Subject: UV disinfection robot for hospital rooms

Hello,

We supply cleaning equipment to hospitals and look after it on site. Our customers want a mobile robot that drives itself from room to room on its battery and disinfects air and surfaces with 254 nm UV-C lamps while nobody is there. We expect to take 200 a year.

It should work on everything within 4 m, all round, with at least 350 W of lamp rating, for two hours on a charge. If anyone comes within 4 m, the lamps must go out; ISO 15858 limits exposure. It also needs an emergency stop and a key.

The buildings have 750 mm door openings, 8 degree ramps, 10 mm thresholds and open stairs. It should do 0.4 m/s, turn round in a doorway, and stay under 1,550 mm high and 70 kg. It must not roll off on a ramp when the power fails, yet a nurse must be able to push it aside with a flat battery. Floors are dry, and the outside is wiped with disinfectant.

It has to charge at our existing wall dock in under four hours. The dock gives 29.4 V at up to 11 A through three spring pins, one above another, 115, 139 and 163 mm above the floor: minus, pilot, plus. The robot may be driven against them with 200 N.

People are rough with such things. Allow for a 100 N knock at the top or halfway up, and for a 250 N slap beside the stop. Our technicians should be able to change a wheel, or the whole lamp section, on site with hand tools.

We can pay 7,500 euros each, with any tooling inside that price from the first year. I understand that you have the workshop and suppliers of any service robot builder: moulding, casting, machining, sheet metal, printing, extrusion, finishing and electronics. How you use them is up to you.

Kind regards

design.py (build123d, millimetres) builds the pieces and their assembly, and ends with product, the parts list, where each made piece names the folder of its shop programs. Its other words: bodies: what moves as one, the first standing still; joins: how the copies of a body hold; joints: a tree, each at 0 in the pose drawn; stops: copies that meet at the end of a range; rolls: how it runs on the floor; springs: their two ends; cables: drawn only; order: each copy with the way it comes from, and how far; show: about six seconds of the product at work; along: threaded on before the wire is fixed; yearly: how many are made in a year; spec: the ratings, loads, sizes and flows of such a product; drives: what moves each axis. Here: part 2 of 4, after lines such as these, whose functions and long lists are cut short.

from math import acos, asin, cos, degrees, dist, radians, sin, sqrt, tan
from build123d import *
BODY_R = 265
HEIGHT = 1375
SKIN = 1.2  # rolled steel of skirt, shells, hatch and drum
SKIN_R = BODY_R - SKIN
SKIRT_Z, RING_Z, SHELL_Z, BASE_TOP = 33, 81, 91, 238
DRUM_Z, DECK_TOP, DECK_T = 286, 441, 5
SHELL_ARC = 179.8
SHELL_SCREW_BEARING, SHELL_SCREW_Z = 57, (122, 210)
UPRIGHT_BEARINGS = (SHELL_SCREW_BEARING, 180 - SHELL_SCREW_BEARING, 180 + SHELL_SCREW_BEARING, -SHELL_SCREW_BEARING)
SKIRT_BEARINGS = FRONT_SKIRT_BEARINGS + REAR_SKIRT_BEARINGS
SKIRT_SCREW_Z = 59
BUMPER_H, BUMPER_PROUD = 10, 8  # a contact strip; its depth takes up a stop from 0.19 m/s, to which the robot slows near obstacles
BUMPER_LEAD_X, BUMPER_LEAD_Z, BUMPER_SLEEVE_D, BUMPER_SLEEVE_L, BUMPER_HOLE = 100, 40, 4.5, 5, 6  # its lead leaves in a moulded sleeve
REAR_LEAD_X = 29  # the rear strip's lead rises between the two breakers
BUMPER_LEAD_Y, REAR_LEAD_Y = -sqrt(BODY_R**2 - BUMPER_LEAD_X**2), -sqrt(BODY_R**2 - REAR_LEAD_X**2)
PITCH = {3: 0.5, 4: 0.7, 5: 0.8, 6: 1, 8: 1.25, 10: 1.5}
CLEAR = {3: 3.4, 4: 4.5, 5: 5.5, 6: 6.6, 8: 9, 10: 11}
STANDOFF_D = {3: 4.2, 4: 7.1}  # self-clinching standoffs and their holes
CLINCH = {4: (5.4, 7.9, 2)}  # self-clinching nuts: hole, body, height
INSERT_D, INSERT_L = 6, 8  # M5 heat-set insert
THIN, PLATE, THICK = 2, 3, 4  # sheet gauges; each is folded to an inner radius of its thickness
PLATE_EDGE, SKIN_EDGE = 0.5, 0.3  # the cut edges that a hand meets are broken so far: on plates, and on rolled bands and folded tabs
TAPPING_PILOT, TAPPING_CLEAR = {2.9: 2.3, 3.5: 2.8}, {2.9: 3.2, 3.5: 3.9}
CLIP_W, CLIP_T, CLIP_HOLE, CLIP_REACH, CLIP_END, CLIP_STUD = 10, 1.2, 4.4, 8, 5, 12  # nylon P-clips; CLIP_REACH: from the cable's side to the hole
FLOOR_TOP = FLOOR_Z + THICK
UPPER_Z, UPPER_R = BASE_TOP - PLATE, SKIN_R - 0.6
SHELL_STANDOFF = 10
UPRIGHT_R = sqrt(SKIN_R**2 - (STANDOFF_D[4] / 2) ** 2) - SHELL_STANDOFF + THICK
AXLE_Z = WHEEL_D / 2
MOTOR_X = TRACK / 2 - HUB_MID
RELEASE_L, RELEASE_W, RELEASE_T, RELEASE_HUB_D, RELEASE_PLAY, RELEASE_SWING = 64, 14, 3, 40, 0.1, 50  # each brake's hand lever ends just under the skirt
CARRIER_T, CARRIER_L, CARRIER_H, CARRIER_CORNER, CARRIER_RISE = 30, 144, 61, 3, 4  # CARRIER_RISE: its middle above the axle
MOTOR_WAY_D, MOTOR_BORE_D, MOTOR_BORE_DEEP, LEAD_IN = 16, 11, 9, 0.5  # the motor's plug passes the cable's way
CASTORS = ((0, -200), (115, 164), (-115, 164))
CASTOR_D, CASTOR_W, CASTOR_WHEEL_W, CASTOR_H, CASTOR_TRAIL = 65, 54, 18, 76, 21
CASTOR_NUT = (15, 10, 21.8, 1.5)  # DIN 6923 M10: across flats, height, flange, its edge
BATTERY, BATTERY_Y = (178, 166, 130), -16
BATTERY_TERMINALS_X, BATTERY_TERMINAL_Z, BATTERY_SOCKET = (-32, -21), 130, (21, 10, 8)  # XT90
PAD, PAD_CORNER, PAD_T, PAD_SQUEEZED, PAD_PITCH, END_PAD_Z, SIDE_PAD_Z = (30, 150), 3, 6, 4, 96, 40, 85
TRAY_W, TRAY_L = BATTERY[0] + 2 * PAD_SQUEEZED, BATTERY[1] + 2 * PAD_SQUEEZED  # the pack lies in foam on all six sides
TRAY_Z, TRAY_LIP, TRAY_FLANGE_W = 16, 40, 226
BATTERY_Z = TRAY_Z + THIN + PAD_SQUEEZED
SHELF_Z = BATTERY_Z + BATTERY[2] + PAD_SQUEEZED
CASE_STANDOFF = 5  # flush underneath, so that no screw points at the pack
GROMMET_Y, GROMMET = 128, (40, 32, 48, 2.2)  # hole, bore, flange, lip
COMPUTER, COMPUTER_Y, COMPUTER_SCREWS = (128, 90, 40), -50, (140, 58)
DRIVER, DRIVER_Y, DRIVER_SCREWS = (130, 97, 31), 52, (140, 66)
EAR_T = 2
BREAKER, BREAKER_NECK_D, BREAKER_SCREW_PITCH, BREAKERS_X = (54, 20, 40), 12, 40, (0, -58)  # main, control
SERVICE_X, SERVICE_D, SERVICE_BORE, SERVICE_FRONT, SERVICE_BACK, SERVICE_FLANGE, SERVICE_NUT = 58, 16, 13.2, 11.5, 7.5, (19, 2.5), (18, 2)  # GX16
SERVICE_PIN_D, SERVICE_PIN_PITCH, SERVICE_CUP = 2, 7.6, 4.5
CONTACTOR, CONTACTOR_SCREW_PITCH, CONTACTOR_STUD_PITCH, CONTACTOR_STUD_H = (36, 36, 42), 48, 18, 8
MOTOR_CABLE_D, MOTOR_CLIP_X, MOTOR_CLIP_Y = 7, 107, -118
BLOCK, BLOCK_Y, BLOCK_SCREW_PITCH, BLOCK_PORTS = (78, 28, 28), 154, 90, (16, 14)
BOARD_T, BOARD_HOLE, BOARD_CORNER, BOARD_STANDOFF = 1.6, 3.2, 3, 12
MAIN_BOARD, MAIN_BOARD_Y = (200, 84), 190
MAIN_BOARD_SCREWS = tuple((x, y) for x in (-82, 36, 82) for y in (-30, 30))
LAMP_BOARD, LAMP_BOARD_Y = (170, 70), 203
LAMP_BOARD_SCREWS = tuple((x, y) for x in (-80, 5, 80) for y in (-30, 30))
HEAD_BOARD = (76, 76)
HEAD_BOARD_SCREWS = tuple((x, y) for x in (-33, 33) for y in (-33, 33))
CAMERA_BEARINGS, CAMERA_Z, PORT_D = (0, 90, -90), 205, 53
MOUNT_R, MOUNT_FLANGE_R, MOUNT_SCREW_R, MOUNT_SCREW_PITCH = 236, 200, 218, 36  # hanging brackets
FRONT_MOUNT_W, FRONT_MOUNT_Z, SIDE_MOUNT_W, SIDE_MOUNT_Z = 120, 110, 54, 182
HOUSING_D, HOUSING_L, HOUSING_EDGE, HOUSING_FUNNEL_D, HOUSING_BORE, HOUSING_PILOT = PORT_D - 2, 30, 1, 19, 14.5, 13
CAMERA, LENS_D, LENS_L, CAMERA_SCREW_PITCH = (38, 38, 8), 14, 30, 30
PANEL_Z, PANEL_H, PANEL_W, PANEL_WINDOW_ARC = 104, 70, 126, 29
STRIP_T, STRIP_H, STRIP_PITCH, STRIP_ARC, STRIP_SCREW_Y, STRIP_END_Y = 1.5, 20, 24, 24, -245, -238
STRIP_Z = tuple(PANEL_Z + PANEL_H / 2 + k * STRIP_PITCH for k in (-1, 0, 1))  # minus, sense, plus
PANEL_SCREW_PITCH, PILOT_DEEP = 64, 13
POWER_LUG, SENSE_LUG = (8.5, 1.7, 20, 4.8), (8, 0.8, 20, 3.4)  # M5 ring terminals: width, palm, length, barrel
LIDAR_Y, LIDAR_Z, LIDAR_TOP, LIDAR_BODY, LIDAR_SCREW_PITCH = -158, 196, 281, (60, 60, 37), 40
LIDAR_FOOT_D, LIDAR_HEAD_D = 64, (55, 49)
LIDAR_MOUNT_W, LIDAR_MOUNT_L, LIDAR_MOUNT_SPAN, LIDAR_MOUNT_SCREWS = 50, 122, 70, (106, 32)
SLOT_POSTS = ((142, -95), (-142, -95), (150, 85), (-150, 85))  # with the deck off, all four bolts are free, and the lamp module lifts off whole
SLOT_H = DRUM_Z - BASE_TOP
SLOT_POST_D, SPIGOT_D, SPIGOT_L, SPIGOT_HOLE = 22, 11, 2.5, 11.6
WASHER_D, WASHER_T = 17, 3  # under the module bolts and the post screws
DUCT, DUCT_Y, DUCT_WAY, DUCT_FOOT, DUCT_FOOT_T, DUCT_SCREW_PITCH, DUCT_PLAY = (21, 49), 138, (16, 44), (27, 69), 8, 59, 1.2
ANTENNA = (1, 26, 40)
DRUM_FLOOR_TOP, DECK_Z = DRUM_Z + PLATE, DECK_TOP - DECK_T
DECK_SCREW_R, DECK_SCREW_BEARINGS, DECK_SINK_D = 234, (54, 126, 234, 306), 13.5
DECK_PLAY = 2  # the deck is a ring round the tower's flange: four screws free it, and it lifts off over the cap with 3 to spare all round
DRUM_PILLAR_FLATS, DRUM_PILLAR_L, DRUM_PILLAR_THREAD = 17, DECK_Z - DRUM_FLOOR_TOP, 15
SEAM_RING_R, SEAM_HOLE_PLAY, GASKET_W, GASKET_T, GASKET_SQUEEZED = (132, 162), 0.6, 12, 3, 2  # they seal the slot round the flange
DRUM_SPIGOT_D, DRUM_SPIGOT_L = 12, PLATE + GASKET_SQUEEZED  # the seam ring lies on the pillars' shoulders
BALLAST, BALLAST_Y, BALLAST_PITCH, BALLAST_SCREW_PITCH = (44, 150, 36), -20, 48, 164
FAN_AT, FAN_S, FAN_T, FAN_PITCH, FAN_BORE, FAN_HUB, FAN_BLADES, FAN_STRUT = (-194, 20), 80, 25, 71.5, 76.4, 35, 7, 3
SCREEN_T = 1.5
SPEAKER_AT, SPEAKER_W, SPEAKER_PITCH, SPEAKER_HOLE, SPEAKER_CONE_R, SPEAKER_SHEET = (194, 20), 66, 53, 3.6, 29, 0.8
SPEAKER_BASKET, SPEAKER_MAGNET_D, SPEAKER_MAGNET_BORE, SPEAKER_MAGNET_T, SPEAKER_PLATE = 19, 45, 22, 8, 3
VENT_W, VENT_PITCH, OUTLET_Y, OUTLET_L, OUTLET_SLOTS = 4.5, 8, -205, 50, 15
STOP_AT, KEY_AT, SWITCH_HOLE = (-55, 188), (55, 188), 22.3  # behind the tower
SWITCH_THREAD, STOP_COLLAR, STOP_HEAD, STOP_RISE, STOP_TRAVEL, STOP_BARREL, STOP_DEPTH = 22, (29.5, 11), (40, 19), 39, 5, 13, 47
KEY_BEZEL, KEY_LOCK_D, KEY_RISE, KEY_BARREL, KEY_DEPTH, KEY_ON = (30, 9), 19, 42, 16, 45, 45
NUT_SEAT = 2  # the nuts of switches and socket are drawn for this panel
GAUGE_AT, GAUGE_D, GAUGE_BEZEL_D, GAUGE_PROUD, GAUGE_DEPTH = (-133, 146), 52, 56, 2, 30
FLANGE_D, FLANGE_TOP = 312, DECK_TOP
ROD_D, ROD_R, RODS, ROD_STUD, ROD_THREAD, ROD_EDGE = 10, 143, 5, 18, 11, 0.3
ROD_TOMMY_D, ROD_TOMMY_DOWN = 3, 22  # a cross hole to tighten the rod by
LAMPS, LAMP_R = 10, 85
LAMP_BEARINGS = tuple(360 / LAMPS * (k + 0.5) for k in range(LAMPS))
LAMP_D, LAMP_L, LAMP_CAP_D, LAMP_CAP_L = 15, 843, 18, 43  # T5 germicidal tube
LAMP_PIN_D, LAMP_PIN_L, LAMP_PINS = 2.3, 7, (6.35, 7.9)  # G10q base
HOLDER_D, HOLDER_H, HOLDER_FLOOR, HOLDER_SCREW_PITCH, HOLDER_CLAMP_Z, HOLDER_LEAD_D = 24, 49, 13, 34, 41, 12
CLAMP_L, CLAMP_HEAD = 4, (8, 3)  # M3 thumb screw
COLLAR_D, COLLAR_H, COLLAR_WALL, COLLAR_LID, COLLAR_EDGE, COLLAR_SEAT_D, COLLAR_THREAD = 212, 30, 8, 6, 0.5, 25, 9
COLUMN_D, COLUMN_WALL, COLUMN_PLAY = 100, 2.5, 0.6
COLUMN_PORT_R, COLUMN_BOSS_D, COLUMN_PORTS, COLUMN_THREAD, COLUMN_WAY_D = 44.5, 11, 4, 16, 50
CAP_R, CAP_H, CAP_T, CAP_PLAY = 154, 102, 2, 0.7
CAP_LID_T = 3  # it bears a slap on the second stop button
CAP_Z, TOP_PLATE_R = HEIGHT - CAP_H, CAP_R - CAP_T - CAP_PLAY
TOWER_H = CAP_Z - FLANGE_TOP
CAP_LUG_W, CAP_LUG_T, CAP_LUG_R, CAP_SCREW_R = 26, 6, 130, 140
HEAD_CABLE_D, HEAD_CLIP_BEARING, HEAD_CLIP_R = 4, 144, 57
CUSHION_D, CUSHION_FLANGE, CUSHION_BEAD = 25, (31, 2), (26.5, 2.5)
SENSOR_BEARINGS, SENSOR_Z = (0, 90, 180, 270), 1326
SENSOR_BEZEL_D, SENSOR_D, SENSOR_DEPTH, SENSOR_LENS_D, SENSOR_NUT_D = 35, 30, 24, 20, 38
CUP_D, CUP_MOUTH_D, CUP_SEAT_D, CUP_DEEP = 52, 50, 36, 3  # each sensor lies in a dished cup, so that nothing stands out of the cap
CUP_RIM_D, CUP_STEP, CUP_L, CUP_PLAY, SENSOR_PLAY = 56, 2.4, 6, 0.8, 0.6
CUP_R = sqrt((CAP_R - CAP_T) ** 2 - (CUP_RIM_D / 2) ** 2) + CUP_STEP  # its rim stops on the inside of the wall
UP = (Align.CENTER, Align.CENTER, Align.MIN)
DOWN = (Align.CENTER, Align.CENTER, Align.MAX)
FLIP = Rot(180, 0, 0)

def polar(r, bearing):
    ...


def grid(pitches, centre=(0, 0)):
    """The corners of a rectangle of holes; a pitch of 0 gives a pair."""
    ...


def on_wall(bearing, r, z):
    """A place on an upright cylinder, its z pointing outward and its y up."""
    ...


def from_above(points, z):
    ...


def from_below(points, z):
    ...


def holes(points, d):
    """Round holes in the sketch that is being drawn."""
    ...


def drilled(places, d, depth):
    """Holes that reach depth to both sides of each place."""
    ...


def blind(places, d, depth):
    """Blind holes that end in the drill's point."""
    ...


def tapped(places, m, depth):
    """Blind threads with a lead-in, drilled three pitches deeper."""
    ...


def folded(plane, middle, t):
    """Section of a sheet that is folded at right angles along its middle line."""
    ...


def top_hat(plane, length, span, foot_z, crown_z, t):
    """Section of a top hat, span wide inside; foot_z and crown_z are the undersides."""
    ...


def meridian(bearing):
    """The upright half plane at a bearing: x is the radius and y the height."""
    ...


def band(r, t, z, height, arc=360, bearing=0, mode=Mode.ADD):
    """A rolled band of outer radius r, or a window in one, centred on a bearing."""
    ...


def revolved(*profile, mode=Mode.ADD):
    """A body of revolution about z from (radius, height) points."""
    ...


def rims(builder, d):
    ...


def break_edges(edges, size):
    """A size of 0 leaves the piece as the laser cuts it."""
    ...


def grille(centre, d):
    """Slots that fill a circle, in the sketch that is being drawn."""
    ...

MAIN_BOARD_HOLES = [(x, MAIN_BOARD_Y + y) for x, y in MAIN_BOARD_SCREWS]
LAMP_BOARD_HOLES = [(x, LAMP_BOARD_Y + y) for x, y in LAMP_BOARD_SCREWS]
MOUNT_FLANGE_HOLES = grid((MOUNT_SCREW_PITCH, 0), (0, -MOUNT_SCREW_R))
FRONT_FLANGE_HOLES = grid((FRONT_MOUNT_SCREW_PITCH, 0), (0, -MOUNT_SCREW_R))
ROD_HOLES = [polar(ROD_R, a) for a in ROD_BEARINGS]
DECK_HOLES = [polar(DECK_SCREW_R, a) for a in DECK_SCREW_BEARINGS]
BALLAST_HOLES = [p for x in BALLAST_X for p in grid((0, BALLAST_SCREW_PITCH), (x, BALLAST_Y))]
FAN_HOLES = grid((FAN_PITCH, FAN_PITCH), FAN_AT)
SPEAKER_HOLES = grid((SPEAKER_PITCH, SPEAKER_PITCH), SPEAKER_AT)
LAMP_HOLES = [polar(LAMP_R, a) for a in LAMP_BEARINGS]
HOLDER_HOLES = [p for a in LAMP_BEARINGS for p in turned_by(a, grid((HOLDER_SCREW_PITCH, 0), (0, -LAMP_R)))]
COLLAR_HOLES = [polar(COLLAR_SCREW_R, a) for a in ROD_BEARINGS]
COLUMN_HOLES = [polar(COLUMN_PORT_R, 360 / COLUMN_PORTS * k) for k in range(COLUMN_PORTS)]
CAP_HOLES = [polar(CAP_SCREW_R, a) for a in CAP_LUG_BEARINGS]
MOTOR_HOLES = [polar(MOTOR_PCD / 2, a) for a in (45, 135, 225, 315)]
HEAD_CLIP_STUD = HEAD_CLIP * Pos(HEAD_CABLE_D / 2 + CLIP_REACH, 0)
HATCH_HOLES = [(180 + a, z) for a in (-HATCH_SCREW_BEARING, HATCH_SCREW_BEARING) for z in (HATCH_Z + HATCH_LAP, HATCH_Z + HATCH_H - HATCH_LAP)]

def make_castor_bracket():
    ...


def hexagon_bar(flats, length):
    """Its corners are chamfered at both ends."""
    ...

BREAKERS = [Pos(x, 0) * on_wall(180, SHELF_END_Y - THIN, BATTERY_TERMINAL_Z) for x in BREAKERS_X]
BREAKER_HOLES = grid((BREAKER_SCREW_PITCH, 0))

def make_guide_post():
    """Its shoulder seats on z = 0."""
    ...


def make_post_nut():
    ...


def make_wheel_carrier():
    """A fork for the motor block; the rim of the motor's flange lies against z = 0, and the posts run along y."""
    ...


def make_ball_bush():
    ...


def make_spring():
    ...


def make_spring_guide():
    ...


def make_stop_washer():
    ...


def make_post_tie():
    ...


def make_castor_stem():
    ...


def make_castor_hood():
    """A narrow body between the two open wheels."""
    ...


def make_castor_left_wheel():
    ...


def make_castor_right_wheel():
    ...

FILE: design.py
def bumper_half(lead_x, lead_y):
    """Half the contact strip, drawn at the front."""
    with BuildPart() as bumper:
        with BuildSketch(meridian(-SHELL_ARC / 2)) as section:
            with Locations((BODY_R + BUMPER_PROUD / 2, BUMPER_H / 2)):
                Rectangle(BUMPER_PROUD, BUMPER_H)
            fillet(section.vertices().group_by(Axis.X)[-1], 0.45 * BUMPER_H)
        revolve(axis=Axis.Z, revolution_arc=SHELL_ARC)
        with Locations(Location((lead_x, lead_y, BUMPER_LEAD_Z - SKIRT_Z), (90, 0, 0))):
            Cylinder(BUMPER_SLEEVE_D / 2, 2 * BUMPER_SLEEVE_L)
    return bumper.part


def make_bumper():
    return bumper_half(BUMPER_LEAD_X, BUMPER_LEAD_Y)


def make_rear_bumper():
    return bumper_half(REAR_LEAD_X, REAR_LEAD_Y)


# ================================================================ what hangs under the upper plate
def camera_mount(width, bottom):
    """A bracket for a camera; z = 0 is the upper plate's underside."""
    web = THICK / 2 - MOUNT_R
    extrude(folded(Plane.YZ, [(-MOUNT_FLANGE_R, -THICK / 2), (web, -THICK / 2), (web, bottom - UPPER_Z)], THICK), width / 2, both=True)
    drilled(MOUNT_FLANGE_HOLES, 3, THICK)
    lens = on_wall(0, MOUNT_R, CAMERA_Z - UPPER_Z)
    drilled([lens], HOUSING_BORE, THICK)
    drilled([lens * Pos(*p) for p in grid((CAMERA_SCREW_PITCH, 0))], TAPPING_CLEAR[2.9], THICK)


def make_side_mount():
    with BuildPart() as mount:
        camera_mount(SIDE_MOUNT_W, SIDE_MOUNT_Z)
    return mount.part


def make_front_mount():
    with BuildPart() as mount:
        camera_mount(FRONT_MOUNT_W, FRONT_MOUNT_Z)
        drilled(FRONT_FLANGE_HOLES, 3, THICK)
        drilled([on_wall(0, MOUNT_R, STRIP_Z[1] - UPPER_Z) * Pos(*p) for p in grid((PANEL_SCREW_PITCH, 0))], TAPPING_CLEAR[3.5], THICK)
    return mount.part


def make_camera_housing():
    with BuildPart() as housing:
        Cylinder(HOUSING_D / 2, HOUSING_L, align=UP)
        chamfer(rims(housing, HOUSING_D)[-1], HOUSING_EDGE)
        with Locations((0, 0, HOUSING_L)):
            CounterSinkHole(HOUSING_BORE / 2, HOUSING_FUNNEL_D / 2, counter_sink_angle=90)
        blind(from_below(grid((CAMERA_SCREW_PITCH, 0)), 0), TAPPING_PILOT[2.9], HOUSING_PILOT)
    return housing.part


def make_camera():
    with BuildPart() as camera:
        Box(*CAMERA, align=DOWN)
        fillet(camera.edges().filter_by(Axis.Z), 3)
        with Locations(*grid((CAMERA_SCREW_PITCH, 0))):
            Hole(TAPPING_CLEAR[2.9] / 2)
    return camera.part


def make_camera_lens():
    with BuildPart() as lens:
        Cylinder(LENS_D / 2, LENS_L, align=UP)
        fillet(rims(lens, LENS_D)[-1], 3)
    return lens.part


def panel_section(r, half, back, corner):
    """Plan of the charging panel: the body's curve, a short flat at each end, and sides that run back."""
    x, y = polar(r, STRIP_ARC / 2)
    tip = y + (half - x) * tan(radians(STRIP_ARC / 2))
    with BuildSketch() as section:
        with BuildLine():
            ThreePointArc((-x, y), (0, -r), (x, y))
            Polyline((x, y), (half, tip), (half, back), (-half, back), (-half, tip), (-x, y))
        make_face()
        fillet(section.vertices().group_by(Axis.Y)[1], corner)
    return section.sketch


def strip_screw_places(x, heights):
    return [Pos(s * x, STRIP_SCREW_Y, z) * Rot(0, s * 90, 0) for s in (1, -1) for z in heights]


def make_charging_block():
    face, gap = BODY_R - STRIP_T, STRIP_PITCH - STRIP_H
    with BuildPart() as block:
        extrude(panel_section(face, PANEL_W / 2, -MOUNT_R, STRIP_T), PANEL_H)
        with BuildSketch(meridian(1 - STRIP_ARC / 2)):  # ribs between the strips
            with Locations(*[(face + STRIP_T / 2 - 0.1, z - PANEL_Z + STRIP_PITCH / 2) for z in STRIP_Z[:2]]):
                Trapezoid(gap, STRIP_T, 45, rotation=-90)
        revolve(axis=Axis.Z, revolution_arc=STRIP_ARC - 2)
        drilled(strip_screw_places(PANEL_W / 2, [z - PANEL_Z for z in STRIP_Z]), INSERT_D, INSERT_L + 2)  # lug and strip are clamped on brass, not on plastic
        drilled([on_wall(0, MOUNT_R, PANEL_H / 2) * Pos(*p) for p in grid((PANEL_SCREW_PITCH, 0))], TAPPING_PILOT[3.5], PILOT_DEEP)
    return block.part


def make_charging_strip():
    with BuildPart() as strip:
        extrude(panel_section(BODY_R, PANEL_W / 2 + STRIP_T, STRIP_END_Y, 2 * STRIP_T), STRIP_H / 2, both=True)
        extrude(panel_section(BODY_R - STRIP_T, PANEL_W / 2, -MOUNT_R, STRIP_T), STRIP_H / 2, both=True, mode=Mode.SUBTRACT)
        drilled(strip_screw_places(PANEL_W / 2, [0]), CLEAR[5], STRIP_T)
    return strip.part


def ring_terminal(width, palm, length, barrel):
    end = length - width / 2
    with BuildPart() as terminal:
        Cylinder(width / 2, palm, align=UP)
        Box(barrel - 1, end - 5, palm, align=(Align.CENTER, Align.MIN, Align.MIN))
        with Locations(Location((0, end, barrel / 2 + 0.1), (90, 0, 0))):
            Cylinder(barrel / 2, 7, align=UP)
        Hole(5.3 / 2)
    return terminal.part


def make_power_lug():
    return ring_terminal(*POWER_LUG)


def make_sense_lug():
    return ring_terminal(*SENSE_LUG)


def make_lidar_mount():
    with BuildPart() as mount:
        extrude(top_hat(Plane.XZ, LIDAR_MOUNT_L, LIDAR_MOUNT_SPAN, -PLATE, LIDAR_Z - PLATE - UPPER_Z, PLATE), LIDAR_MOUNT_W / 2, both=True)
        with Locations(*grid(LIDAR_MOUNT_SCREWS)):
            Hole(3 / 2)
        with Locations(*grid((LIDAR_SCREW_PITCH, 0))):
            Hole(CLEAR[3] / 2)
    return mount.part


LIDAR_NECK = BASE_TOP + 4 - LIDAR_Z


def make_lidar_body():
    with BuildPart() as body:
        Box(*LIDAR_BODY, align=UP)
        fillet(body.edges().filter_by(Axis.Z), 8)
        with Locations((0, 0, LIDAR_BODY[2])):
            Cylinder(LIDAR_FOOT_D / 2, LIDAR_NECK - LIDAR_BODY[2], align=UP)
        chamfer(body.edges().sort_by(Axis.Z)[-1], 3)
        drilled(grid((LIDAR_SCREW_PITCH, 0)), 3, 8)
    return body.part


def make_lidar_window():
    foot, top = LIDAR_HEAD_D[0] / 2, LIDAR_HEAD_D[1] / 2
    height = LIDAR_TOP - LIDAR_Z
    with BuildPart() as window:
        revolved((0, LIDAR_NECK), (foot, LIDAR_NECK), (top, height - 9), (top + 0.5, height - 9), (top + 0.5, height - 1), (top - 0.5, height), (0, height))
    return window.part


def make_slot_post():
    with BuildPart() as post:
        Cylinder(SLOT_POST_D / 2, SLOT_H, align=UP)
        with Locations((0, 0, SLOT_H / 2)):
            Cylinder(SPIGOT_D / 2, SLOT_H + 2 * SPIGOT_L)  # the spigots locate the lamp module on the base
        chamfer(rims(post, SLOT_POST_D) + [rims(post, SPIGOT_D)[k] for k in (0, -1)], LEAD_IN)
        Hole(CLEAR[6] / 2)
    return post.part


def make_cable_duct():
    """Its foot lies under the upper plate; its tube crosses the slot and lines the holes in both plates."""
    top = DRUM_FLOOR_TOP + 2 - UPPER_Z
    with BuildPart() as duct:
        with BuildSketch():
            RectangleRounded(*DUCT_FOOT, 4)
            holes(grid((0, DUCT_SCREW_PITCH)), TAPPING_PILOT[2.9])
        extrude(amount=-DUCT_FOOT_T)
        with BuildSketch():
            RectangleRounded(*DUCT, 4)
        extrude(amount=top)
        chamfer(duct.edges().group_by(Axis.Z)[-1], 0.8)
        with BuildSketch():
            RectangleRounded(*DUCT_WAY, 1.5)
        extrude(amount=top, both=True, mode=Mode.SUBTRACT)
    return duct.part


def make_antenna():
    with BuildPart() as antenna:
        Box(*ANTENNA, align=(Align.MAX, Align.CENTER, Align.MIN))
    return antenna.part


# ================================================================ bought electrics of base and drum
def eared_case(size, pitches, m):
    """A case on a foot plate with screw holes."""
    with BuildSketch() as foot:
        RectangleRounded(max(size[0], pitches[0] + 3 * m), max(size[1], pitches[1] + 3 * m), 2)
        holes(grid(pitches), CLEAR[m])
    extrude(foot.sketch, EAR_T)
    with BuildSketch() as case:
        RectangleRounded(*size[:2], 2)
    extrude(case.sketch, size[2])


def make_battery():
    with BuildPart() as battery:
        Box(*BATTERY, align=UP)
        fillet(battery.edges(), 4)
        with Locations(Location((sum(BATTERY_TERMINALS_X) / 2, BATTERY[1] / 2, BATTERY_TERMINAL_Z - BATTERY_Z), (-90, 0, 0))):
            Box(*BATTERY_SOCKET, align=DOWN, mode=Mode.SUBTRACT)
    return battery.part


def make_computer():
    with BuildPart() as computer:
        eared_case(COMPUTER, COMPUTER_SCREWS, 3)
        with Locations((0, -10, COMPUTER[2])):  # cooling fins
            with GridLocations(8, 0, 15, 1):
                Box(4, COMPUTER[1] - 20, 6, align=DOWN, mode=Mode.SUBTRACT)
    return computer.part


def make_motor_driver():
    with BuildPart() as driver:
        eared_case(DRIVER, DRIVER_SCREWS, 3)
        with Locations((0, 36, DRIVER[2])):  # sockets for supply and bus, and for the two motors
            Box(80, 10, 3, align=DOWN, mode=Mode.SUBTRACT)
        with Locations(*from_above(grid((100, 0)), DRIVER[2])):
            Box(12, 44, 3, align=DOWN, mode=Mode.SUBTRACT)
    return driver.part


def make_breaker():
    with BuildPart() as breaker:
        Box(*BREAKER, align=DOWN)
        Cylinder(BREAKER_NECK_D / 2, 6, align=UP)
        Cylinder(3, 14, align=UP)
        drilled(BREAKER_HOLES, 3, 8)
    return breaker.part


def make_contactor():
    with BuildPart() as contactor:
        eared_case(CONTACTOR, (0, CONTACTOR_SCREW_PITCH), 4)
        with Locations(*from_above(grid((0, CONTACTOR_STUD_PITCH)), CONTACTOR[2])):
            Cylinder(4, CONTACTOR_STUD_H, align=UP)
    return contactor.part


def make_service_shell():
    """The panel's back lies on z = 0, and the plug comes from +z."""
    with BuildPart() as shell:
        with Locations((0, 0, -SERVICE_BACK)):
            Cylinder(SERVICE_D / 2, SERVICE_BACK + SERVICE_FRONT, align=UP)
        chamfer(shell.edges().sort_by(Axis.Z)[-1], 0.4)
        Cylinder(SERVICE_FLANGE[0] / 2, SERVICE_FLANGE[1], align=DOWN)
        Hole(SERVICE_BORE / 2)
        with Locations((0, SERVICE_BORE / 2)):
            Box(2.2, 1.2, SERVICE_FRONT, align=UP, mode=Mode.SUBTRACT)  # the plug's key
    return shell.part


def make_service_insert():
    with BuildPart() as insert:
        with BuildSketch(Plane.XY.offset(-SERVICE_BACK)):
            Circle(SERVICE_BORE / 2 - 0.03)
            holes(grid((SERVICE_PIN_PITCH, 0)), SERVICE_PIN_D + 0.06)
        extrude(amount=SERVICE_BACK + 1)
    return insert.part


def make_service_pins():
    cups = from_above(grid((SERVICE_PIN_PITCH, 0)), -SERVICE_BACK - SERVICE_CUP)
    with BuildPart() as pins:
        with Locations(*cups):
            Cylinder(SERVICE_PIN_D / 2, SERVICE_CUP + SERVICE_BACK + SERVICE_FRONT - 2, align=UP)
        chamfer(pins.edges().group_by(Axis.Z)[-1], 0.4)
        drilled(cups, 0.64 * SERVICE_PIN_D, SERVICE_CUP - 0.5)  # for the solder
    return pins.part


def make_service_nut():
    with BuildPart() as nut:
        with BuildSketch(Plane.XY.offset(NUT_SEAT)):
            RegularPolygon(SERVICE_NUT[0] / 2, 6, major_radius=False)
            holes([(0, 0)], SERVICE_D + 0.08)
        extrude(amount=SERVICE_NUT[1])
    return nut.part


def make_distribution_block():
    with BuildPart() as block:
        eared_case(BLOCK, (BLOCK_SCREW_PITCH, 0), 4)
        with Locations((0, 0, BLOCK[2])):
            with GridLocations(*BLOCK_PORTS, 5, 2):
                Hole(3, 4)
    return block.part


def make_ballast():
    with BuildPart() as ballast:
        eared_case(BALLAST, (0, BALLAST_SCREW_PITCH), 3)
        chamfer(ballast.edges().group_by(Axis.Z)[-1], 1)
    return ballast.part


def make_grommet():
    hole, bore, flange, lip = GROMMET
    with BuildPart() as ring:
        with Locations((0, 0, -lip / 2), (0, 0, THIN + lip / 2)):
            Cylinder(flange / 2, lip)
        fillet(ring.edges().filter_by(GeomType.CIRCLE), 0.4 * lip)
        Cylinder(hole / 2, THIN, align=UP)
        Hole(bore / 2)
    return ring.part


def p_clip(d):
    """The cable runs along y above the origin; the hole lies toward +x."""
    r, hole = d / 2 + CLIP_T, d / 2 + CLIP_REACH
    with BuildPart() as clip:
        with BuildSketch(Plane.XZ):
            Rectangle(hole + CLIP_END, 2 * CLIP_T, align=(Align.MIN, Align.MIN))
            with Locations((0, r)):
                Circle(r)
                Circle(d / 2, mode=Mode.SUBTRACT)
        extrude(amount=CLIP_W / 2, both=True)
        with Locations((hole, 0)):
            Hole(CLIP_HOLE / 2)
    return clip.part


def make_motor_cable_clip():
    return p_clip(MOTOR_CABLE_D)


def make_head_cable_clip():
    return p_clip(HEAD_CABLE_D)


def make_fan_frame():
    """The outlet face, with the struts, lies on z = 0."""
    with BuildPart() as frame:
        with BuildSketch(Plane.XY, Plane.XY.offset(FAN_T - 4)):
            RectangleRounded(FAN_S, FAN_S, 3.5)
        extrude(amount=4)
        with BuildSketch():
            Circle(FAN_S / 2 - 0.2)
            with GridLocations(FAN_PITCH, FAN_PITCH, 2, 2):
                Circle(3.8)  # ribbed corners take through screws
        extrude(amount=FAN_T)
        Hole(FAN_BORE / 2)
        Cylinder(FAN_HUB / 2, FAN_STRUT, align=UP)
        for turn in (0, 90):
            Box(FAN_BORE + 1, 4.2, FAN_STRUT, rotation=(0, 0, turn), align=UP)
        with GridLocations(FAN_PITCH, FAN_PITCH, 2, 2):
            Hole(4.3 / 2)
    return frame.part


def make_fan_rotor():
    low, high = FAN_STRUT + 0.4, FAN_T - 0.5
    middle, tip = (low + high) / 2, FAN_BORE / 2 - 1
    with BuildPart() as blade:
        for r, lean in ((FAN_HUB / 2 - 3, 48), (tip + 2, 32)):
            half = 0.42 * (high - low) / sin(radians(lean))
            with BuildSketch(Plane((r, 0, middle), (0, cos(radians(lean)), sin(radians(lean))), (1, 0, 0))):
                with BuildLine():
                    ThreePointArc((-half, 0), (0, 0.14 * half + 1), (half, 0))
                    ThreePointArc((half, 0), (0, 0.14 * half), (-half, 0))
                make_face()
        loft()
        with Locations((0, 0, middle)):
            Cylinder(tip, high - low, mode=Mode.INTERSECT)
    with BuildPart() as rotor:
        with Locations((0, 0, middle)):
            Cylinder(FAN_HUB / 2, high - low)
        with PolarLocations(0, FAN_BLADES):
            add(blade.part)
    return rotor.part


def make_dust_screen():
    with BuildPart() as screen:
        with BuildSketch():
            RectangleRounded(FAN_S, FAN_S, 3.5)
            grille((0, 0), FAN_BORE - 2)
            holes(grid((FAN_PITCH, FAN_PITCH)), CLEAR[4])
        extrude(amount=SCREEN_T)
    return screen.part


def make_speaker_frame():
    """The flange's back lies on z = 0, and the sound goes to +z."""
    r, floor_r, t = SPEAKER_CONE_R, SPEAKER_MAGNET_D / 2 + 3, SPEAKER_SHEET
    with BuildPart() as frame:
        revolved((0, -SPEAKER_BASKET), (floor_r, -SPEAKER_BASKET), (r + 0.9, 0), (r + 0.9, t), (r, t), (floor_r - 0.9, t - SPEAKER_BASKET), (0, t - SPEAKER_BASKET))
        with PolarLocations((r + floor_r) / 2, 4):
            with Locations((0, 0, -0.48 * SPEAKER_BASKET)):
                Box(12, 25.6, SPEAKER_BASKET / 2, mode=Mode.SUBTRACT)  # windows behind the cone
        with BuildSketch():
            with BuildSketch(mode=Mode.PRIVATE) as rounds:
                Circle(SPEAKER_W / 2)
                with GridLocations(SPEAKER_PITCH, SPEAKER_PITCH, 2, 2):
                    Circle(SPEAKER_HOLE)
            make_hull(rounds.sketch.edges())
            Circle(r, mode=Mode.SUBTRACT)
            holes(grid((SPEAKER_PITCH, SPEAKER_PITCH)), SPEAKER_HOLE)
        extrude(amount=t)
        with Locations((0, 0, -SPEAKER_BASKET)):
            Cylinder(SPEAKER_MAGNET_BORE / 2 - 2, 2 * SPEAKER_PLATE + SPEAKER_MAGNET_T, align=DOWN)  # the pole
            with Locations((0, 0, 0), (0, 0, -SPEAKER_PLATE - SPEAKER_MAGNET_T)):
                Cylinder(SPEAKER_MAGNET_D / 2 - 1, SPEAKER_PLATE, align=DOWN)
    return frame.part


def make_speaker_magnet():
    with BuildPart() as magnet:
        band(SPEAKER_MAGNET_D / 2, (SPEAKER_MAGNET_D - SPEAKER_MAGNET_BORE) / 2, -SPEAKER_BASKET - SPEAKER_PLATE - SPEAKER_MAGNET_T, SPEAKER_MAGNET_T)
        chamfer(magnet.edges().filter_by(GeomType.CIRCLE), 0.5)
    return magnet.part


def make_speaker_cone():
    r, cap, low, roll = SPEAKER_CONE_R, SPEAKER_MAGNET_BORE / 2 - 1.4, 2.5 - SPEAKER_BASKET, 0.08 * SPEAKER_W
    faces = (SPEAKER_SHEET, SPEAKER_SHEET + 0.4)
    with BuildPart() as cone:
        with BuildSketch(Plane.XZ):  # edge, roll, cone and dust cap
            with BuildLine():
                for z in faces:
                    Line((r + 1.5, z), (r - 0.5, z))
                    ThreePointArc((r - 0.5, z), (r - 0.5 - roll / 2, z + 0.35 * roll), (r - 0.5 - roll, z))
                    Line((r - 0.5 - roll, z), (cap, low + z))
                    ThreePointArc((cap, low + z), (cap / 2, low + z + 0.26 * cap), (0, low + z + 0.35 * cap))
                Line(*[(r + 1.5, z) for z in faces])
                Line(*[(0, low + z + 0.35 * cap) for z in faces])
            make_face()
        revolve(axis=Axis.Z)
        band(SPEAKER_W / 2 - 0.5, SPEAKER_W / 2 - 1 - r, SPEAKER_SHEET, 1.2)  # the card ring that holds the edge down
    return cone.part

def make_speaker_terminals():
    with BuildPart() as terminals:
        with Locations((0, 0.9 - SPEAKER_MAGNET_D / 2, -SPEAKER_BASKET)):
            Box(10, 2.8, 1, align=(Align.CENTER, Align.MAX, Align.MAX))
            with Locations((-3, 0, -1), (3, 0, -1)):
                Box(2.4, 8.1, 0.5, align=(Align.CENTER, Align.MAX, Align.MAX))
    return terminals.part


def circuit_board(size, screws):
    with BuildSketch() as outline:
        RectangleRounded(*size, BOARD_CORNER)
        holes(screws, BOARD_HOLE)
    extrude(outline.sketch, BOARD_T)


def make_main_board():
    with BuildPart() as board:
        circuit_board(MAIN_BOARD, MAIN_BOARD_SCREWS)
    return board.part


def make_lamp_board():
    with BuildPart() as board:
        circuit_board(LAMP_BOARD, LAMP_BOARD_SCREWS)
    return board.part


def make_head_board():
    with BuildPart() as board:
        circuit_board(HEAD_BOARD, HEAD_BOARD_SCREWS)
    return board.part


# ================================================================ drum
def make_drum_floor(edge=PLATE_EDGE):
    """The wall stands on its rim."""
    with BuildPart() as floor:
        with BuildSketch():
            Circle(BODY_R)
            with Locations((0, DUCT_Y)):
                RectangleRounded(DUCT[0] + DUCT_PLAY, DUCT[1] + DUCT_PLAY, 4, mode=Mode.SUBTRACT)
            holes(SLOT_POSTS, SPIGOT_HOLE)
            holes(ROD_HOLES + DECK_HOLES, CLEAR[6])
            holes(BALLAST_HOLES, 3)
            holes(FAN_HOLES, CLEAR[4])
            holes(LAMP_BOARD_HOLES + SPEAKER_HOLES, STANDOFF_D[3])
            grille(FAN_AT, FAN_BORE - 2)
            grille(SPEAKER_AT, 2 * SPEAKER_CONE_R)
            with Locations((0, OUTLET_Y)):
                with GridLocations(VENT_PITCH, 0, OUTLET_SLOTS, 1):
                    SlotOverall(OUTLET_L, VENT_W, rotation=90, mode=Mode.SUBTRACT)
        extrude(amount=PLATE)
        break_edges(rims(floor, 2 * BODY_R)[0], edge)
    return floor.part


def make_drum_wall():
    with BuildPart() as wall:
        band(BODY_R, SKIN, 0, DECK_Z - DRUM_FLOOR_TOP)
    return wall.part


def make_drum_pillar():
    with BuildPart() as pillar:
        hexagon_bar(DRUM_PILLAR_FLATS, DRUM_PILLAR_L - DRUM_SPIGOT_L)
        Cylinder(DRUM_SPIGOT_D / 2, DRUM_PILLAR_L, align=UP)
        chamfer(rims(pillar, DRUM_SPIGOT_D)[-1], LEAD_IN)
        tapped([FLIP, Pos(0, 0, DRUM_PILLAR_L)], 6, DRUM_PILLAR_THREAD)
    return pillar.part


def make_seam_ring():
    with BuildPart() as ring:
        with BuildSketch():
            Circle(SEAM_RING_R[1])
            Circle(SEAM_RING_R[0], mode=Mode.SUBTRACT)
            holes(ROD_HOLES, DRUM_SPIGOT_D + SEAM_HOLE_PLAY)
        extrude(amount=PLATE)
    return ring.part


def make_seam_gasket():
    with BuildPart() as gasket:
        band(SEAM_RING_R[1], GASKET_W, 0, GASKET_T)
    return gasket.part


def make_deck(edge=PLATE_EDGE):
    with BuildPart() as deck:
        with BuildSketch():
            Circle(BODY_R)
            holes([(0, 0)], FLANGE_D + DECK_PLAY)
            holes(DECK_HOLES, CLEAR[6])
            holes([STOP_AT, KEY_AT], SWITCH_HOLE)  # 22 mm panel switches
            with Locations((KEY_AT[0], KEY_AT[1] + 11)):
                Rectangle(3.2, 3.9, mode=Mode.SUBTRACT)  # notch that keys the switch
            holes([GAUGE_AT], GAUGE_D + 0.4)
        extrude(amount=DECK_T)
        break_edges([rims(deck, d)[-1] for d in (2 * BODY_R, FLANGE_D + DECK_PLAY)], edge)
        with Locations(*from_above(DECK_HOLES, DECK_T)):
            CounterSinkHole(CLEAR[6] / 2, DECK_SINK_D / 2, counter_sink_angle=90)
    return deck.part


def ring_nut(d, bore, height):
    """A panel nut with grips; it bears on z = 0 from below."""
    with BuildPart() as nut:
        band(d / 2, (d - bore) / 2, -height, height)
        with PolarLocations(d / 2 + 0.3, 12, 15):
            Hole(1.2)
    return nut.part


def make_stop_body():
    with BuildPart() as body:
        Cylinder(STOP_COLLAR[0] / 2, STOP_COLLAR[1], align=UP)
        fillet(body.edges().group_by(Axis.Z)[-1], 1.2)
        Cylinder(SWITCH_THREAD / 2, STOP_BARREL, align=DOWN)
        drilled([(0, 0, STOP_COLLAR[1])], 18.3, STOP_TRAVEL + 1)
    return body.part


def make_stop_head():
    d, height = STOP_HEAD
    with BuildPart() as head:
        with Locations((0, 0, STOP_RISE)):
            Cylinder(d / 2, height, align=DOWN)
        fillet(head.edges().group_by(Axis.Z)[-1], height / 2)
        fillet(head.edges().group_by(Axis.Z)[0], 1.5)
        with Locations((0, 0, STOP_COLLAR[1] - 0.8)):
            Cylinder(9, height, align=UP)
        with BuildSketch(Plane.XY.offset(STOP_RISE)):  # arrows that show the way to release it
            for a in (0, 120, 240):
                SlotArc(CenterArc((0, 0), 0.19 * d, a, 60), 0.035 * d)
                with Locations(Rot(0, 0, a) * Pos(0.19 * d, 0) * Rot(0, 0, 30)):
                    RegularPolygon(0.07 * d, 3)
        extrude(amount=-0.7, mode=Mode.SUBTRACT)
    return head.part


def make_stop_nut():
    with BuildPart() as nut:
        band(14.5, 14.5 - SWITCH_THREAD / 2, -NUT_SEAT - 6, 6)
        with PolarLocations(14.5, 12):
            Hole(1.45)
    return nut.part


def make_stop_contacts():
    with BuildPart() as contacts:
        with Locations((0, 0, -STOP_BARREL)):
            Box(STOP_COLLAR[0], STOP_COLLAR[0], 6, align=DOWN)
        fillet(contacts.edges().filter_by(Axis.Z), 2)
        with Locations(*from_above(grid((10, 0)), -STOP_DEPTH)):
            Box(9.7, 38, STOP_DEPTH - STOP_BARREL - 6, align=UP)
        with Locations(*from_above(grid((10, 38)), 8 - STOP_DEPTH)):
            Box(4.5, 12, 4.5, mode=Mode.SUBTRACT)  # wire entries
        with Locations(*from_above(grid((10, 28)), 1 - STOP_DEPTH)):  # sunk terminal screws
            Cylinder(3.25, 4, mode=Mode.SUBTRACT)
            Cylinder(2.75, 2.4, align=UP)
            Box(5.5, 1, 1.6, mode=Mode.SUBTRACT)
    return contacts.part


def make_key_body():
    with BuildPart() as body:
        Cylinder(KEY_BEZEL[0] / 2, KEY_BEZEL[1], align=UP)
        chamfer(body.edges().group_by(Axis.Z)[-1], 1.5)
        Cylinder(SWITCH_THREAD / 2, KEY_BARREL, align=DOWN)
        with Locations((0, 11.5)):
            Box(3, 2.4, 1.6, align=DOWN)  # the lug sits in the deck's notch
        drilled([(0, 0, KEY_BEZEL[1])], KEY_LOCK_D + 0.3, KEY_BEZEL[1] - 2)
        drilled([(0, 0, -KEY_BARREL)], 16, KEY_BARREL - 2)
    return body.part


def make_key_lock():
    with BuildPart() as lock:
        with Locations((0, 0, 2)):
            Cylinder(KEY_LOCK_D / 2, KEY_BEZEL[1] - 0.5, align=UP)
        chamfer(lock.edges().group_by(Axis.Z)[-1], 0.6)
        with BuildSketch(Plane.YZ):  # the key
            with Locations((0, KEY_BEZEL[1])):
                Rectangle(8, KEY_RISE - KEY_BEZEL[1] - 12, align=(Align.CENTER, Align.MIN))
            with Locations((0, KEY_RISE - 10)):
                RectangleRounded(24, 20, 7)
            holes([(0, KEY_RISE - 5)], 5)
        extrude(amount=1, both=True)
    return lock.part


def make_key_nut():
    with BuildPart() as nut:
        band(14.3, 14.3 - SWITCH_THREAD / 2, -NUT_SEAT - 5, 5)
        with PolarLocations(14.6, 12):
            Hole(1.2)
    return nut.part


def make_key_contacts():
    with BuildPart() as contacts:
        with Locations((0, 0, -KEY_BARREL)):
            Box(30, 34, 8)  # carrier, clamped on the barrel
            Cylinder(SWITCH_THREAD / 2 + 0.05, 4, align=UP, mode=Mode.SUBTRACT)
        with Locations(*from_above(grid((10, 0)), -KEY_DEPTH)):
            Box(9.8, 40, KEY_DEPTH - KEY_BARREL - 4, align=UP)
        with Locations(*from_above(grid((10, 30)), 2 - KEY_DEPTH)):  # sunk terminal screws
            Cylinder(3.3, 4, mode=Mode.SUBTRACT)
            Cylinder(2.9, 2, align=UP)
            Box(5, 0.8, 1.2, mode=Mode.SUBTRACT)
        with Locations(*from_above(grid((10, 40)), 8 - KEY_DEPTH)):
            Box(5, 8, 4, mode=Mode.SUBTRACT)  # wire entries
    return contacts.part


def make_gauge_body():
    with BuildPart() as body:
        Cylinder(GAUGE_BEZEL_D / 2, GAUGE_PROUD, align=UP)
        chamfer(body.edges().group_by(Axis.Z)[-1], 0.8)
        Cylinder(GAUGE_D / 2, GAUGE_DEPTH, align=DOWN)
        drilled([(0, 0, GAUGE_PROUD)], GAUGE_D - 2, 1)
        drilled([(0, 0, GAUGE_PROUD - 1)], GAUGE_D, 0.5)  # the window lies behind the bezel's lip
    return body.part


def make_gauge_face():
    with BuildPart() as face:
        with Locations((0, 0, GAUGE_PROUD - 1)):
            Cylinder(GAUGE_D / 2, 1)
    return face.part


def make_gauge_nut():
    return ring_nut(GAUGE_D + 8, GAUGE_D, 8)


# ================================================================ tower
def make_tower_flange(edge=PLATE_EDGE):
    with BuildPart() as flange:
        with BuildSketch():
            Circle(FLANGE_D / 2)
            holes([(0, 0)], COLUMN_WAY_D)
            holes(ROD_HOLES + COLUMN_HOLES, CLEAR[6])
            holes(COLLAR_HOLES, CLEAR[4])
            holes(LAMP_HOLES, HOLDER_LEAD_D)
            holes(HOLDER_HOLES, 3)
        extrude(amount=DECK_T)
        break_edges(rims(flange, FLANGE_D)[-1], edge)
    return flange.part


def make_collar():
    with BuildPart() as collar:
        Cylinder(COLLAR_D / 2, COLLAR_H, align=UP)
        chamfer(rims(collar, COLLAR_D)[-1], COLLAR_EDGE)
        Cylinder(COLLAR_D / 2 - COLLAR_WALL, COLLAR_H - COLLAR_LID, align=UP, mode=Mode.SUBTRACT)
        Hole((COLUMN_D + COLUMN_PLAY) / 2)
        drilled(from_above(LAMP_HOLES, COLLAR_H), COLLAR_SEAT_D, COLLAR_LID)
        tapped(from_below(COLLAR_HOLES, 0), 4, COLLAR_THREAD)
    return collar.part


def column_section():
    with BuildSketch() as section:
        Circle(COLUMN_D / 2)
        Circle(COLUMN_D / 2 - COLUMN_WALL, mode=Mode.SUBTRACT)
        with Locations(*COLUMN_HOLES):
            Circle(COLUMN_BOSS_D / 2 - 0.2)
        fillet(section.vertices().filter_by(lambda v: COLUMN_D / 2 - 3 < dist((v.X, v.Y), (0, 0)) < COLUMN_D / 2 - 2 and abs(v.X * v.Y) > 1), 1.5)
        holes(COLUMN_HOLES, 6 - PITCH[6])
    return section.sketch


def make_column():
    with BuildPart() as column:
        extrude(column_section(), TOWER_H)
        drilled(from_above(COLUMN_HOLES, 0) + from_above(COLUMN_HOLES, TOWER_H), 6, COLUMN_THREAD)
    return column.part


def make_guard_rod():
    with BuildPart() as rod:
        Cylinder(ROD_D / 2, TOWER_H, align=UP)
        chamfer(rod.edges().filter_by(GeomType.CIRCLE), ROD_EDGE)
        Cylinder(6 / 2, ROD_STUD, align=DOWN)  # M6 stud
        chamfer(rims(rod, 6)[0], ROD_EDGE)
        tapped([Pos(0, 0, TOWER_H)], 5, ROD_THREAD)
        drilled([on_wall(0, 0, TOWER_H - ROD_TOMMY_DOWN)], ROD_TOMMY_D, ROD_D)
    return rod.part


def make_lamp():
    with BuildPart() as lamp:
        Cylinder(LAMP_D / 2, LAMP_L, align=UP)
        with Locations((0, 0, 0), (0, 0, LAMP_L - LAMP_CAP_L)):
            Cylinder(LAMP_CAP_D / 2, LAMP_CAP_L, align=UP)
        chamfer(rims(lamp, LAMP_CAP_D), 1)
        with GridLocations(*LAMP_PINS, 2, 2):
            Cylinder(LAMP_PIN_D / 2, LAMP_PIN_L, align=DOWN)
    return lamp.part


def make_lamp_holder():
    with BuildPart() as holder:
        with BuildSketch():
            SlotCenterToCenter(HOLDER_SCREW_PITCH, 9)
            holes(grid((HOLDER_SCREW_PITCH, 0)), CLEAR[3])
        extrude(amount=3)
        Cylinder(HOLDER_D / 2, HOLDER_H, align=UP)
        drilled([(0, 0, HOLDER_H)], LAMP_CAP_D + 0.1, HOLDER_H - HOLDER_FLOOR)
        chamfer(holder.edges().group_by(Axis.Z)[-1], 0.6)
        drilled(from_above(grid(LAMP_PINS), HOLDER_FLOOR), LAMP_PIN_D, LAMP_PIN_L + 0.2)
        drilled([on_wall(0, HOLDER_D / 2, HOLDER_CLAMP_Z)], 3, 5)
    return holder.part


def make_lamp_clamp_screw():
    with BuildPart() as screw:
        Cylinder(CLAMP_HEAD[0] / 2, CLAMP_HEAD[1], align=UP)
        chamfer(screw.edges().sort_by(Axis.Z)[-1], LEAD_IN)
        Cylinder(3 / 2, CLAMP_L, align=DOWN)
    return screw.part


def make_lamp_cushion():
    """A soft bush for the tube's upper cap: its flange lies on the top plate, and its bead snaps under it."""
    bore, seat, (flange, flange_t), (bead, bead_t) = LAMP_CAP_D / 2, CUSHION_D / 2, CUSHION_FLANGE, CUSHION_BEAD
    with BuildPart() as cushion:
        revolved((bore, -bead_t), (seat - 1, -bead_t), (bead / 2, 0), (seat, 0), (seat, PLATE), (flange / 2, PLATE), (flange / 2, PLATE + flange_t),
                 (bore + 1, PLATE + flange_t), (bore, PLATE))
    return cushion.part


def make_top_plate(edge=PLATE_EDGE):
    with BuildPart() as plate:
        with BuildSketch():
            Circle(TOP_PLATE_R)
            holes([(0, 0)], COLUMN_WAY_D)
            holes(LAMP_HOLES, CUSHION_D)
            holes(COLUMN_HOLES, CLEAR[6])
            holes(ROD_HOLES, CLEAR[5])
            holes(CAP_HOLES, CLEAR[4])
            holes(HEAD_BOARD_SCREWS, STANDOFF_D[3])
            holes([tuple(HEAD_CLIP_STUD.position)[:2]], 4)
        extrude(amount=PLATE)
        break_edges(rims(plate, 2 * TOP_PLATE_R)[0], edge)
    return plate.part


def make_cap_wall(play=CUP_PLAY, edge=SKIN_EDGE):
    with BuildPart() as wall:
        band(CAP_R, CAP_T, 0, CAP_H - CAP_LID_T, bearing=-45)  # the seam lies between two sensors
        break_edges(wall.edges().filter_by(GeomType.CIRCLE).group_by(Axis.Z)[0], edge)
        drilled([on_wall(a, CAP_R, SENSOR_Z - CAP_Z) for a in SENSOR_BEARINGS], CUP_D + play, 3 * CAP_T)
    return wall.part


def make_sensor_cup():
    """Its mouth lies on z = 0, and the sensor's bezel seats in its dish."""
    r, rim, bore = CUP_D / 2, CUP_RIM_D / 2, (SENSOR_D + SENSOR_PLAY) / 2
    with BuildPart() as cup:
        revolved((bore, -CUP_L), (rim, -CUP_L), (rim, -CUP_STEP), (r, -CUP_STEP), (r, 0), (CUP_MOUTH_D / 2, 0), (CUP_SEAT_D / 2, -CUP_DEEP), (bore, -CUP_DEEP))
        chamfer(rims(cup, CUP_D)[-1], LEAD_IN)
    return cup.part


def make_cap_lid(edge=PLATE_EDGE):
    """It lies on the wall's edge."""
    with BuildPart() as lid:
        with BuildSketch():
            Circle(CAP_R)
            holes([(0, 0)], SWITCH_HOLE)  # the second stop button
        extrude(amount=CAP_LID_T)
        break_edges(rims(lid, 2 * CAP_R)[-1], edge)
    return lid.part


def make_cap_lug():
    with BuildPart() as lug:
        with BuildSketch() as outline:
            with Locations((0, -CAP_LUG_R)):
                Rectangle(CAP_LUG_W, CAP_R, align=(Align.CENTER, Align.MAX))
            fillet(outline.vertices().group_by(Axis.Y)[-1], 5)
            Circle(CAP_R - CAP_T, mode=Mode.INTERSECT)
            holes([(0, -CAP_SCREW_R)], 4)
        extrude(amount=CAP_LUG_T)
    return lug.part


def make_sensor_body():
    """The bezel seats on z = 0; the lens lies in a funnel."""
    bezel, r, lens = SENSOR_BEZEL_D / 2, SENSOR_D / 2, SENSOR_LENS_D / 2
    with BuildPart() as body:
        revolved((0, -SENSOR_DEPTH), (r, -SENSOR_DEPTH), (r, 0), (bezel, 0), (bezel - 0.6, 1.2), (r - 1, 1.2), (lens, -4), (0, -4))
    return body.part


def make_sensor_lens():
    with BuildPart() as lens:
        with Locations((0, 0, -4)):
            Cylinder(SENSOR_LENS_D / 2, 5.5, align=UP)
        fillet(lens.edges().group_by(Axis.Z)[-1], 5)
    return lens.part


def make_sensor_nut():
    return ring_nut(SENSOR_NUT_D, SENSOR_D, 5)


# ================================================================ standard fasteners
BUTTON = {3: (5.7, 1.65, 2), 4: (7.6, 2.2, 2.5), 5: (9.5, 2.75, 3), 6: (10.5, 3.3, 4)}  # ISO 7380: head, height, key
PAN = {2.9: (5.5, 2.4), 3.5: (6.6, 2.9)}
LOCK_NUT = {4: (7, 3.2, 5)}  # ISO 10511: across flats, hexagon, height


def hex_socket(z, key, depth):
    with BuildSketch(Plane.XY.offset(z)) as socket:
        RegularPolygon(key / 2, 6, major_radius=False)
    extrude(socket.sketch, -depth, mode=Mode.SUBTRACT)


def button_screw(m, length):
    d, h, key = BUTTON[m]
    with BuildPart() as screw:
        with BuildSketch(Plane.XZ):
            with BuildLine():
                Polyline((0.62 * key, h), (0, h), (0, -length), (m / 2 - 0.4, -length), (m / 2, 0.4 - length), (m / 2, 0), (d / 2, 0), (d / 2, 0.15 * h))
                RadiusArc((d / 2, 0.15 * h), (0.62 * key, h), -0.65 * d)
            make_face()
        revolve(axis=Axis.Z)
        hex_socket(h, key, 0.6 * h)
    return screw.part


def cap_screw(length):
    with BuildPart() as screw:  # ISO 4762, M6
        revolved((0, -length), (2.4, -length), (3, 0.6 - length), (3, 0), (5, 0), (5, 5.4), (4.5, 6), (0, 6))
        hex_socket(6, 5, 3.3)
    return screw.part


def make_deck_screw():
    with BuildPart() as screw:  # ISO 10642, M6 x 16
        revolved((0, -16), (2.4, -16), (3, -15.4), (3, -3.72), (6.72, 0), (0, 0))
        hex_socket(0, 4, 2.5)
    return screw.part


def tapping_screw(d, length):
    head, h = PAN[d]
    with BuildPart() as screw:
        revolved((0, -length), (0.1 * d, -length), (d / 2, 0.8 * d - length), (d / 2, 0), (head / 2, 0), (head / 2, 0.6 * h), (head / 3, h), (0, h))
        with Locations((0, 0, h)):
            for turn in (0, 90):
                Box(d, 0.7, h, rotation=(0, 0, turn), mode=Mode.SUBTRACT)
    return screw.part


def lock_nut(m):
    flats, hexagon, height = LOCK_NUT[m]
    with BuildPart() as nut:
        with BuildSketch():
            RegularPolygon(flats / 2, 6, major_radius=False)
        extrude(amount=hexagon)
        Cylinder(0.46 * flats, height, align=UP)
        Hole(m / 2)
    return nut.part


def sleeve(d, bore, length):
    with BuildPart() as tube:
        band(d / 2, (d - bore) / 2, 0, length)
    return tube.part


def make_castor_nut():
    flats, height, flange, edge = CASTOR_NUT
    with BuildPart() as nut:
        with BuildSketch():
            RegularPolygon(flats / 2, 6, major_radius=False)
        extrude(amount=height)
        revolved((0, 0), (flange / 2, 0), (flange / 2, edge), (flats / 2, 2 * edge), (0, 2 * edge))
        Hole(10 / 2)
    return nut.part


def clinch_nut(m):
    hole, body, height = CLINCH[m]
    with BuildPart() as nut:
        revolved((m / 2, -0.9), (hole / 2, -0.9), (hole / 2, 0), (body / 2, 0), (body / 2, height), (m / 2, height))
    return nut.part


def make_clip_stud():
    with BuildPart() as stud:
        Cylinder(4 / 2, CLIP_STUD, align=UP)
        chamfer(stud.edges().sort_by(Axis.Z)[-1], 0.45)
    return stud.part


def make_strip_insert():
    with BuildPart() as insert:
        band(INSERT_D / 2, (INSERT_D - 5) / 2, -INSERT_L, INSERT_L)
    return insert.part


# ================================================================ where the copies lie
SIDES = (-1, 1)  # right wheel, left wheel
MOTORS = [Location(Plane((s * MOTOR_X, 0, AXLE_Z), (0, s, 0), (s, 0, 0))) for s in SIDES]
CASTOR_SEATS = [Location((x, y, CASTOR_H), (0, 0, 90)) for x, y in CASTORS]
UPRIGHTS = [Location((0, 0, FLOOR_TOP), (0, 0, a)) for a in UPRIGHT_BEARINGS]
SHELL_SCREWS = [on_wall(a, BODY_R, z) for a in UPRIGHT_BEARINGS for z in SHELL_SCREW_Z]
SHELL_STANDOFFS = [on_wall(a, UPRIGHT_R - THICK, z) for a in UPRIGHT_BEARINGS for z in SHELL_SCREW_Z]
SKIRT_SCREWS = [on_wall(a, BODY_R, SKIRT_SCREW_Z) for a in SKIRT_BEARINGS]
HATCH_SCREWS = [on_wall(a, BODY_R + SKIN, z) for a, z in HATCH_HOLES]
HATCH_NUTS = [on_wall(a, SKIN_R - 0.02, z) * FLIP for a, z in HATCH_HOLES]
RELEASE_LEVERS = [motor * Rot(0, 0, s * RELEASE_SWING / 2) for s, motor in zip(SIDES, MOTORS)]  # a right-hand and a left-hand brake: both levers trail
MOTOR_SCREWS = [motor * place for motor in MOTORS for place in from_below(MOTOR_HOLES, MOTOR_BORE_DEEP - CARRIER_T)]
PAD_PAIR = grid((PAD_PITCH, 0), (0, BATTERY_Y))
PADS = [*from_above(PAD_PAIR, TRAY_Z + THIN), *[Location(Plane((0, BATTERY_Y + s * TRAY_L / 2, END_PAD_Z), (0, 0, 1), (0, -s, 0))) for s in SIDES],
        *from_below(PAD_PAIR, SHELF_Z), *[Location(Plane((s * TRAY_W / 2, BATTERY_Y, SIDE_PAD_Z), (0, 0, 1), (-s, 0, 0))) for s in SIDES]]
CAMERAS = [on_wall(a, MOUNT_R - THICK, CAMERA_Z) for a in CAMERA_BEARINGS]
CAMERA_SCREWS = [camera * place for camera in CAMERAS for place in from_below(grid((CAMERA_SCREW_PITCH, 0)), -CAMERA[2])]
PANEL_SCREWS = [on_wall(0, MOUNT_R - THICK, STRIP_Z[1]) * place for place in from_below(grid((PANEL_SCREW_PITCH, 0)), 0)]
STRIP_ENDS, LUGS = strip_screw_places(PANEL_W / 2 + STRIP_T, STRIP_Z), (POWER_LUG, SENSE_LUG, POWER_LUG)
STRIP_SCREWS = [place * Pos(0, 0, lug[1]) for place, lug in zip(STRIP_ENDS, LUGS)] + STRIP_ENDS[3:]
BREAKER_SCREWS = [breaker * place for breaker in BREAKERS for place in from_above(BREAKER_HOLES, THIN)]
MOTOR_CLIPS = [Location((s * MOTOR_CLIP_X, MOTOR_CLIP_Y, FLOOR_TOP), (0, 0, turn)) for s, turn in zip(SIDES, (180, 0))]
FAN = Pos(*FAN_AT, DRUM_FLOOR_TOP + SCREEN_T + FAN_T) * FLIP
SPEAKER = Pos(*SPEAKER_AT, DRUM_Z + BOARD_STANDOFF + SPEAKER_SHEET) * FLIP
STOP_BUTTONS = [Pos(*STOP_AT, DECK_TOP), Pos(0, 0, HEIGHT)]  # on the deck and on the cap
STOP_NUTS = [Pos(*STOP_AT, DECK_Z + NUT_SEAT), Pos(0, 0, HEIGHT - CAP_LID_T + NUT_SEAT)]
LAMP_PLACES = [Rot(0, 0, a) * Pos(0, -LAMP_R, FLANGE_TOP) for a in LAMP_BEARINGS]
LAMP_CLAMPS = [on_wall(a, LAMP_R + LAMP_CAP_D / 2 + CLAMP_L, FLANGE_TOP + HOLDER_CLAMP_Z) for a in LAMP_BEARINGS]
CUPS, SENSORS, SENSOR_NUTS = ([on_wall(a, CUP_R - depth, SENSOR_Z) for a in SENSOR_BEARINGS] for depth in (0, CUP_DEEP, CUP_L))
MAIN_BOARD_Z, LAMP_BOARD_Z, HEAD_BOARD_Z = (z + BOARD_STANDOFF for z in (SHELF_Z, DRUM_Z, CAP_Z))
BOARD_HOLES = ((MAIN_BOARD_HOLES, MAIN_BOARD_Z), (LAMP_BOARD_HOLES, LAMP_BOARD_Z), (HEAD_BOARD_SCREWS, HEAD_BOARD_Z))

if __name__ == "__main__":
    m3x5, m3x6, m3x8 = (button_screw(3, length) for length in (5, 6, 8))
    m4x6, m4x8, m4x10, m4x12, m4x35 = (button_screw(4, length) for length in (6, 8, 10, 12, 35))
    m5x10, m5x12, m6x16, deck_screw = button_screw(5, 10), button_screw(5, 12), button_screw(6, 16), make_deck_screw()
    m6x20, m6x30, m6x60, m6x70, m4_nut, castor_nut = button_screw(6, 20), cap_screw(30), cap_screw(60), cap_screw(70), lock_nut(4), make_castor_nut()
    camera_screw, duct_screw, panel_screw = tapping_screw(2.9, 19), tapping_screw(2.9, 9.5), tapping_screw(3.5, 13)
    shell_standoff, board_standoff = sleeve(STANDOFF_D[4], 4, SHELL_STANDOFF), sleeve(STANDOFF_D[3], 3, BOARD_STANDOFF)
    washer, case_standoff, hatch_nut, insert = sleeve(WASHER_D, 6.4, WASHER_T), sleeve(STANDOFF_D[3], 3, CASE_STANDOFF), clinch_nut(4), make_strip_insert()
    breaker, motor_clip, lamp_clamp = make_breaker(), make_motor_cable_clip(), make_lamp_clamp_screw()
    castor_bracket, castor_stem, castor_hood = make_castor_bracket(), make_castor_stem(), make_castor_hood()
    left_wheel, right_wheel = make_castor_left_wheel(), make_castor_right_wheel()
    guide_post, stop_washer, carrier, ball_bush = make_guide_post(), make_stop_washer(), make_wheel_carrier(), make_ball_bush()
    spring, spring_guide, post_tie, post_nut = make_spring(), make_spring_guide(), make_post_tie(), make_post_nut()
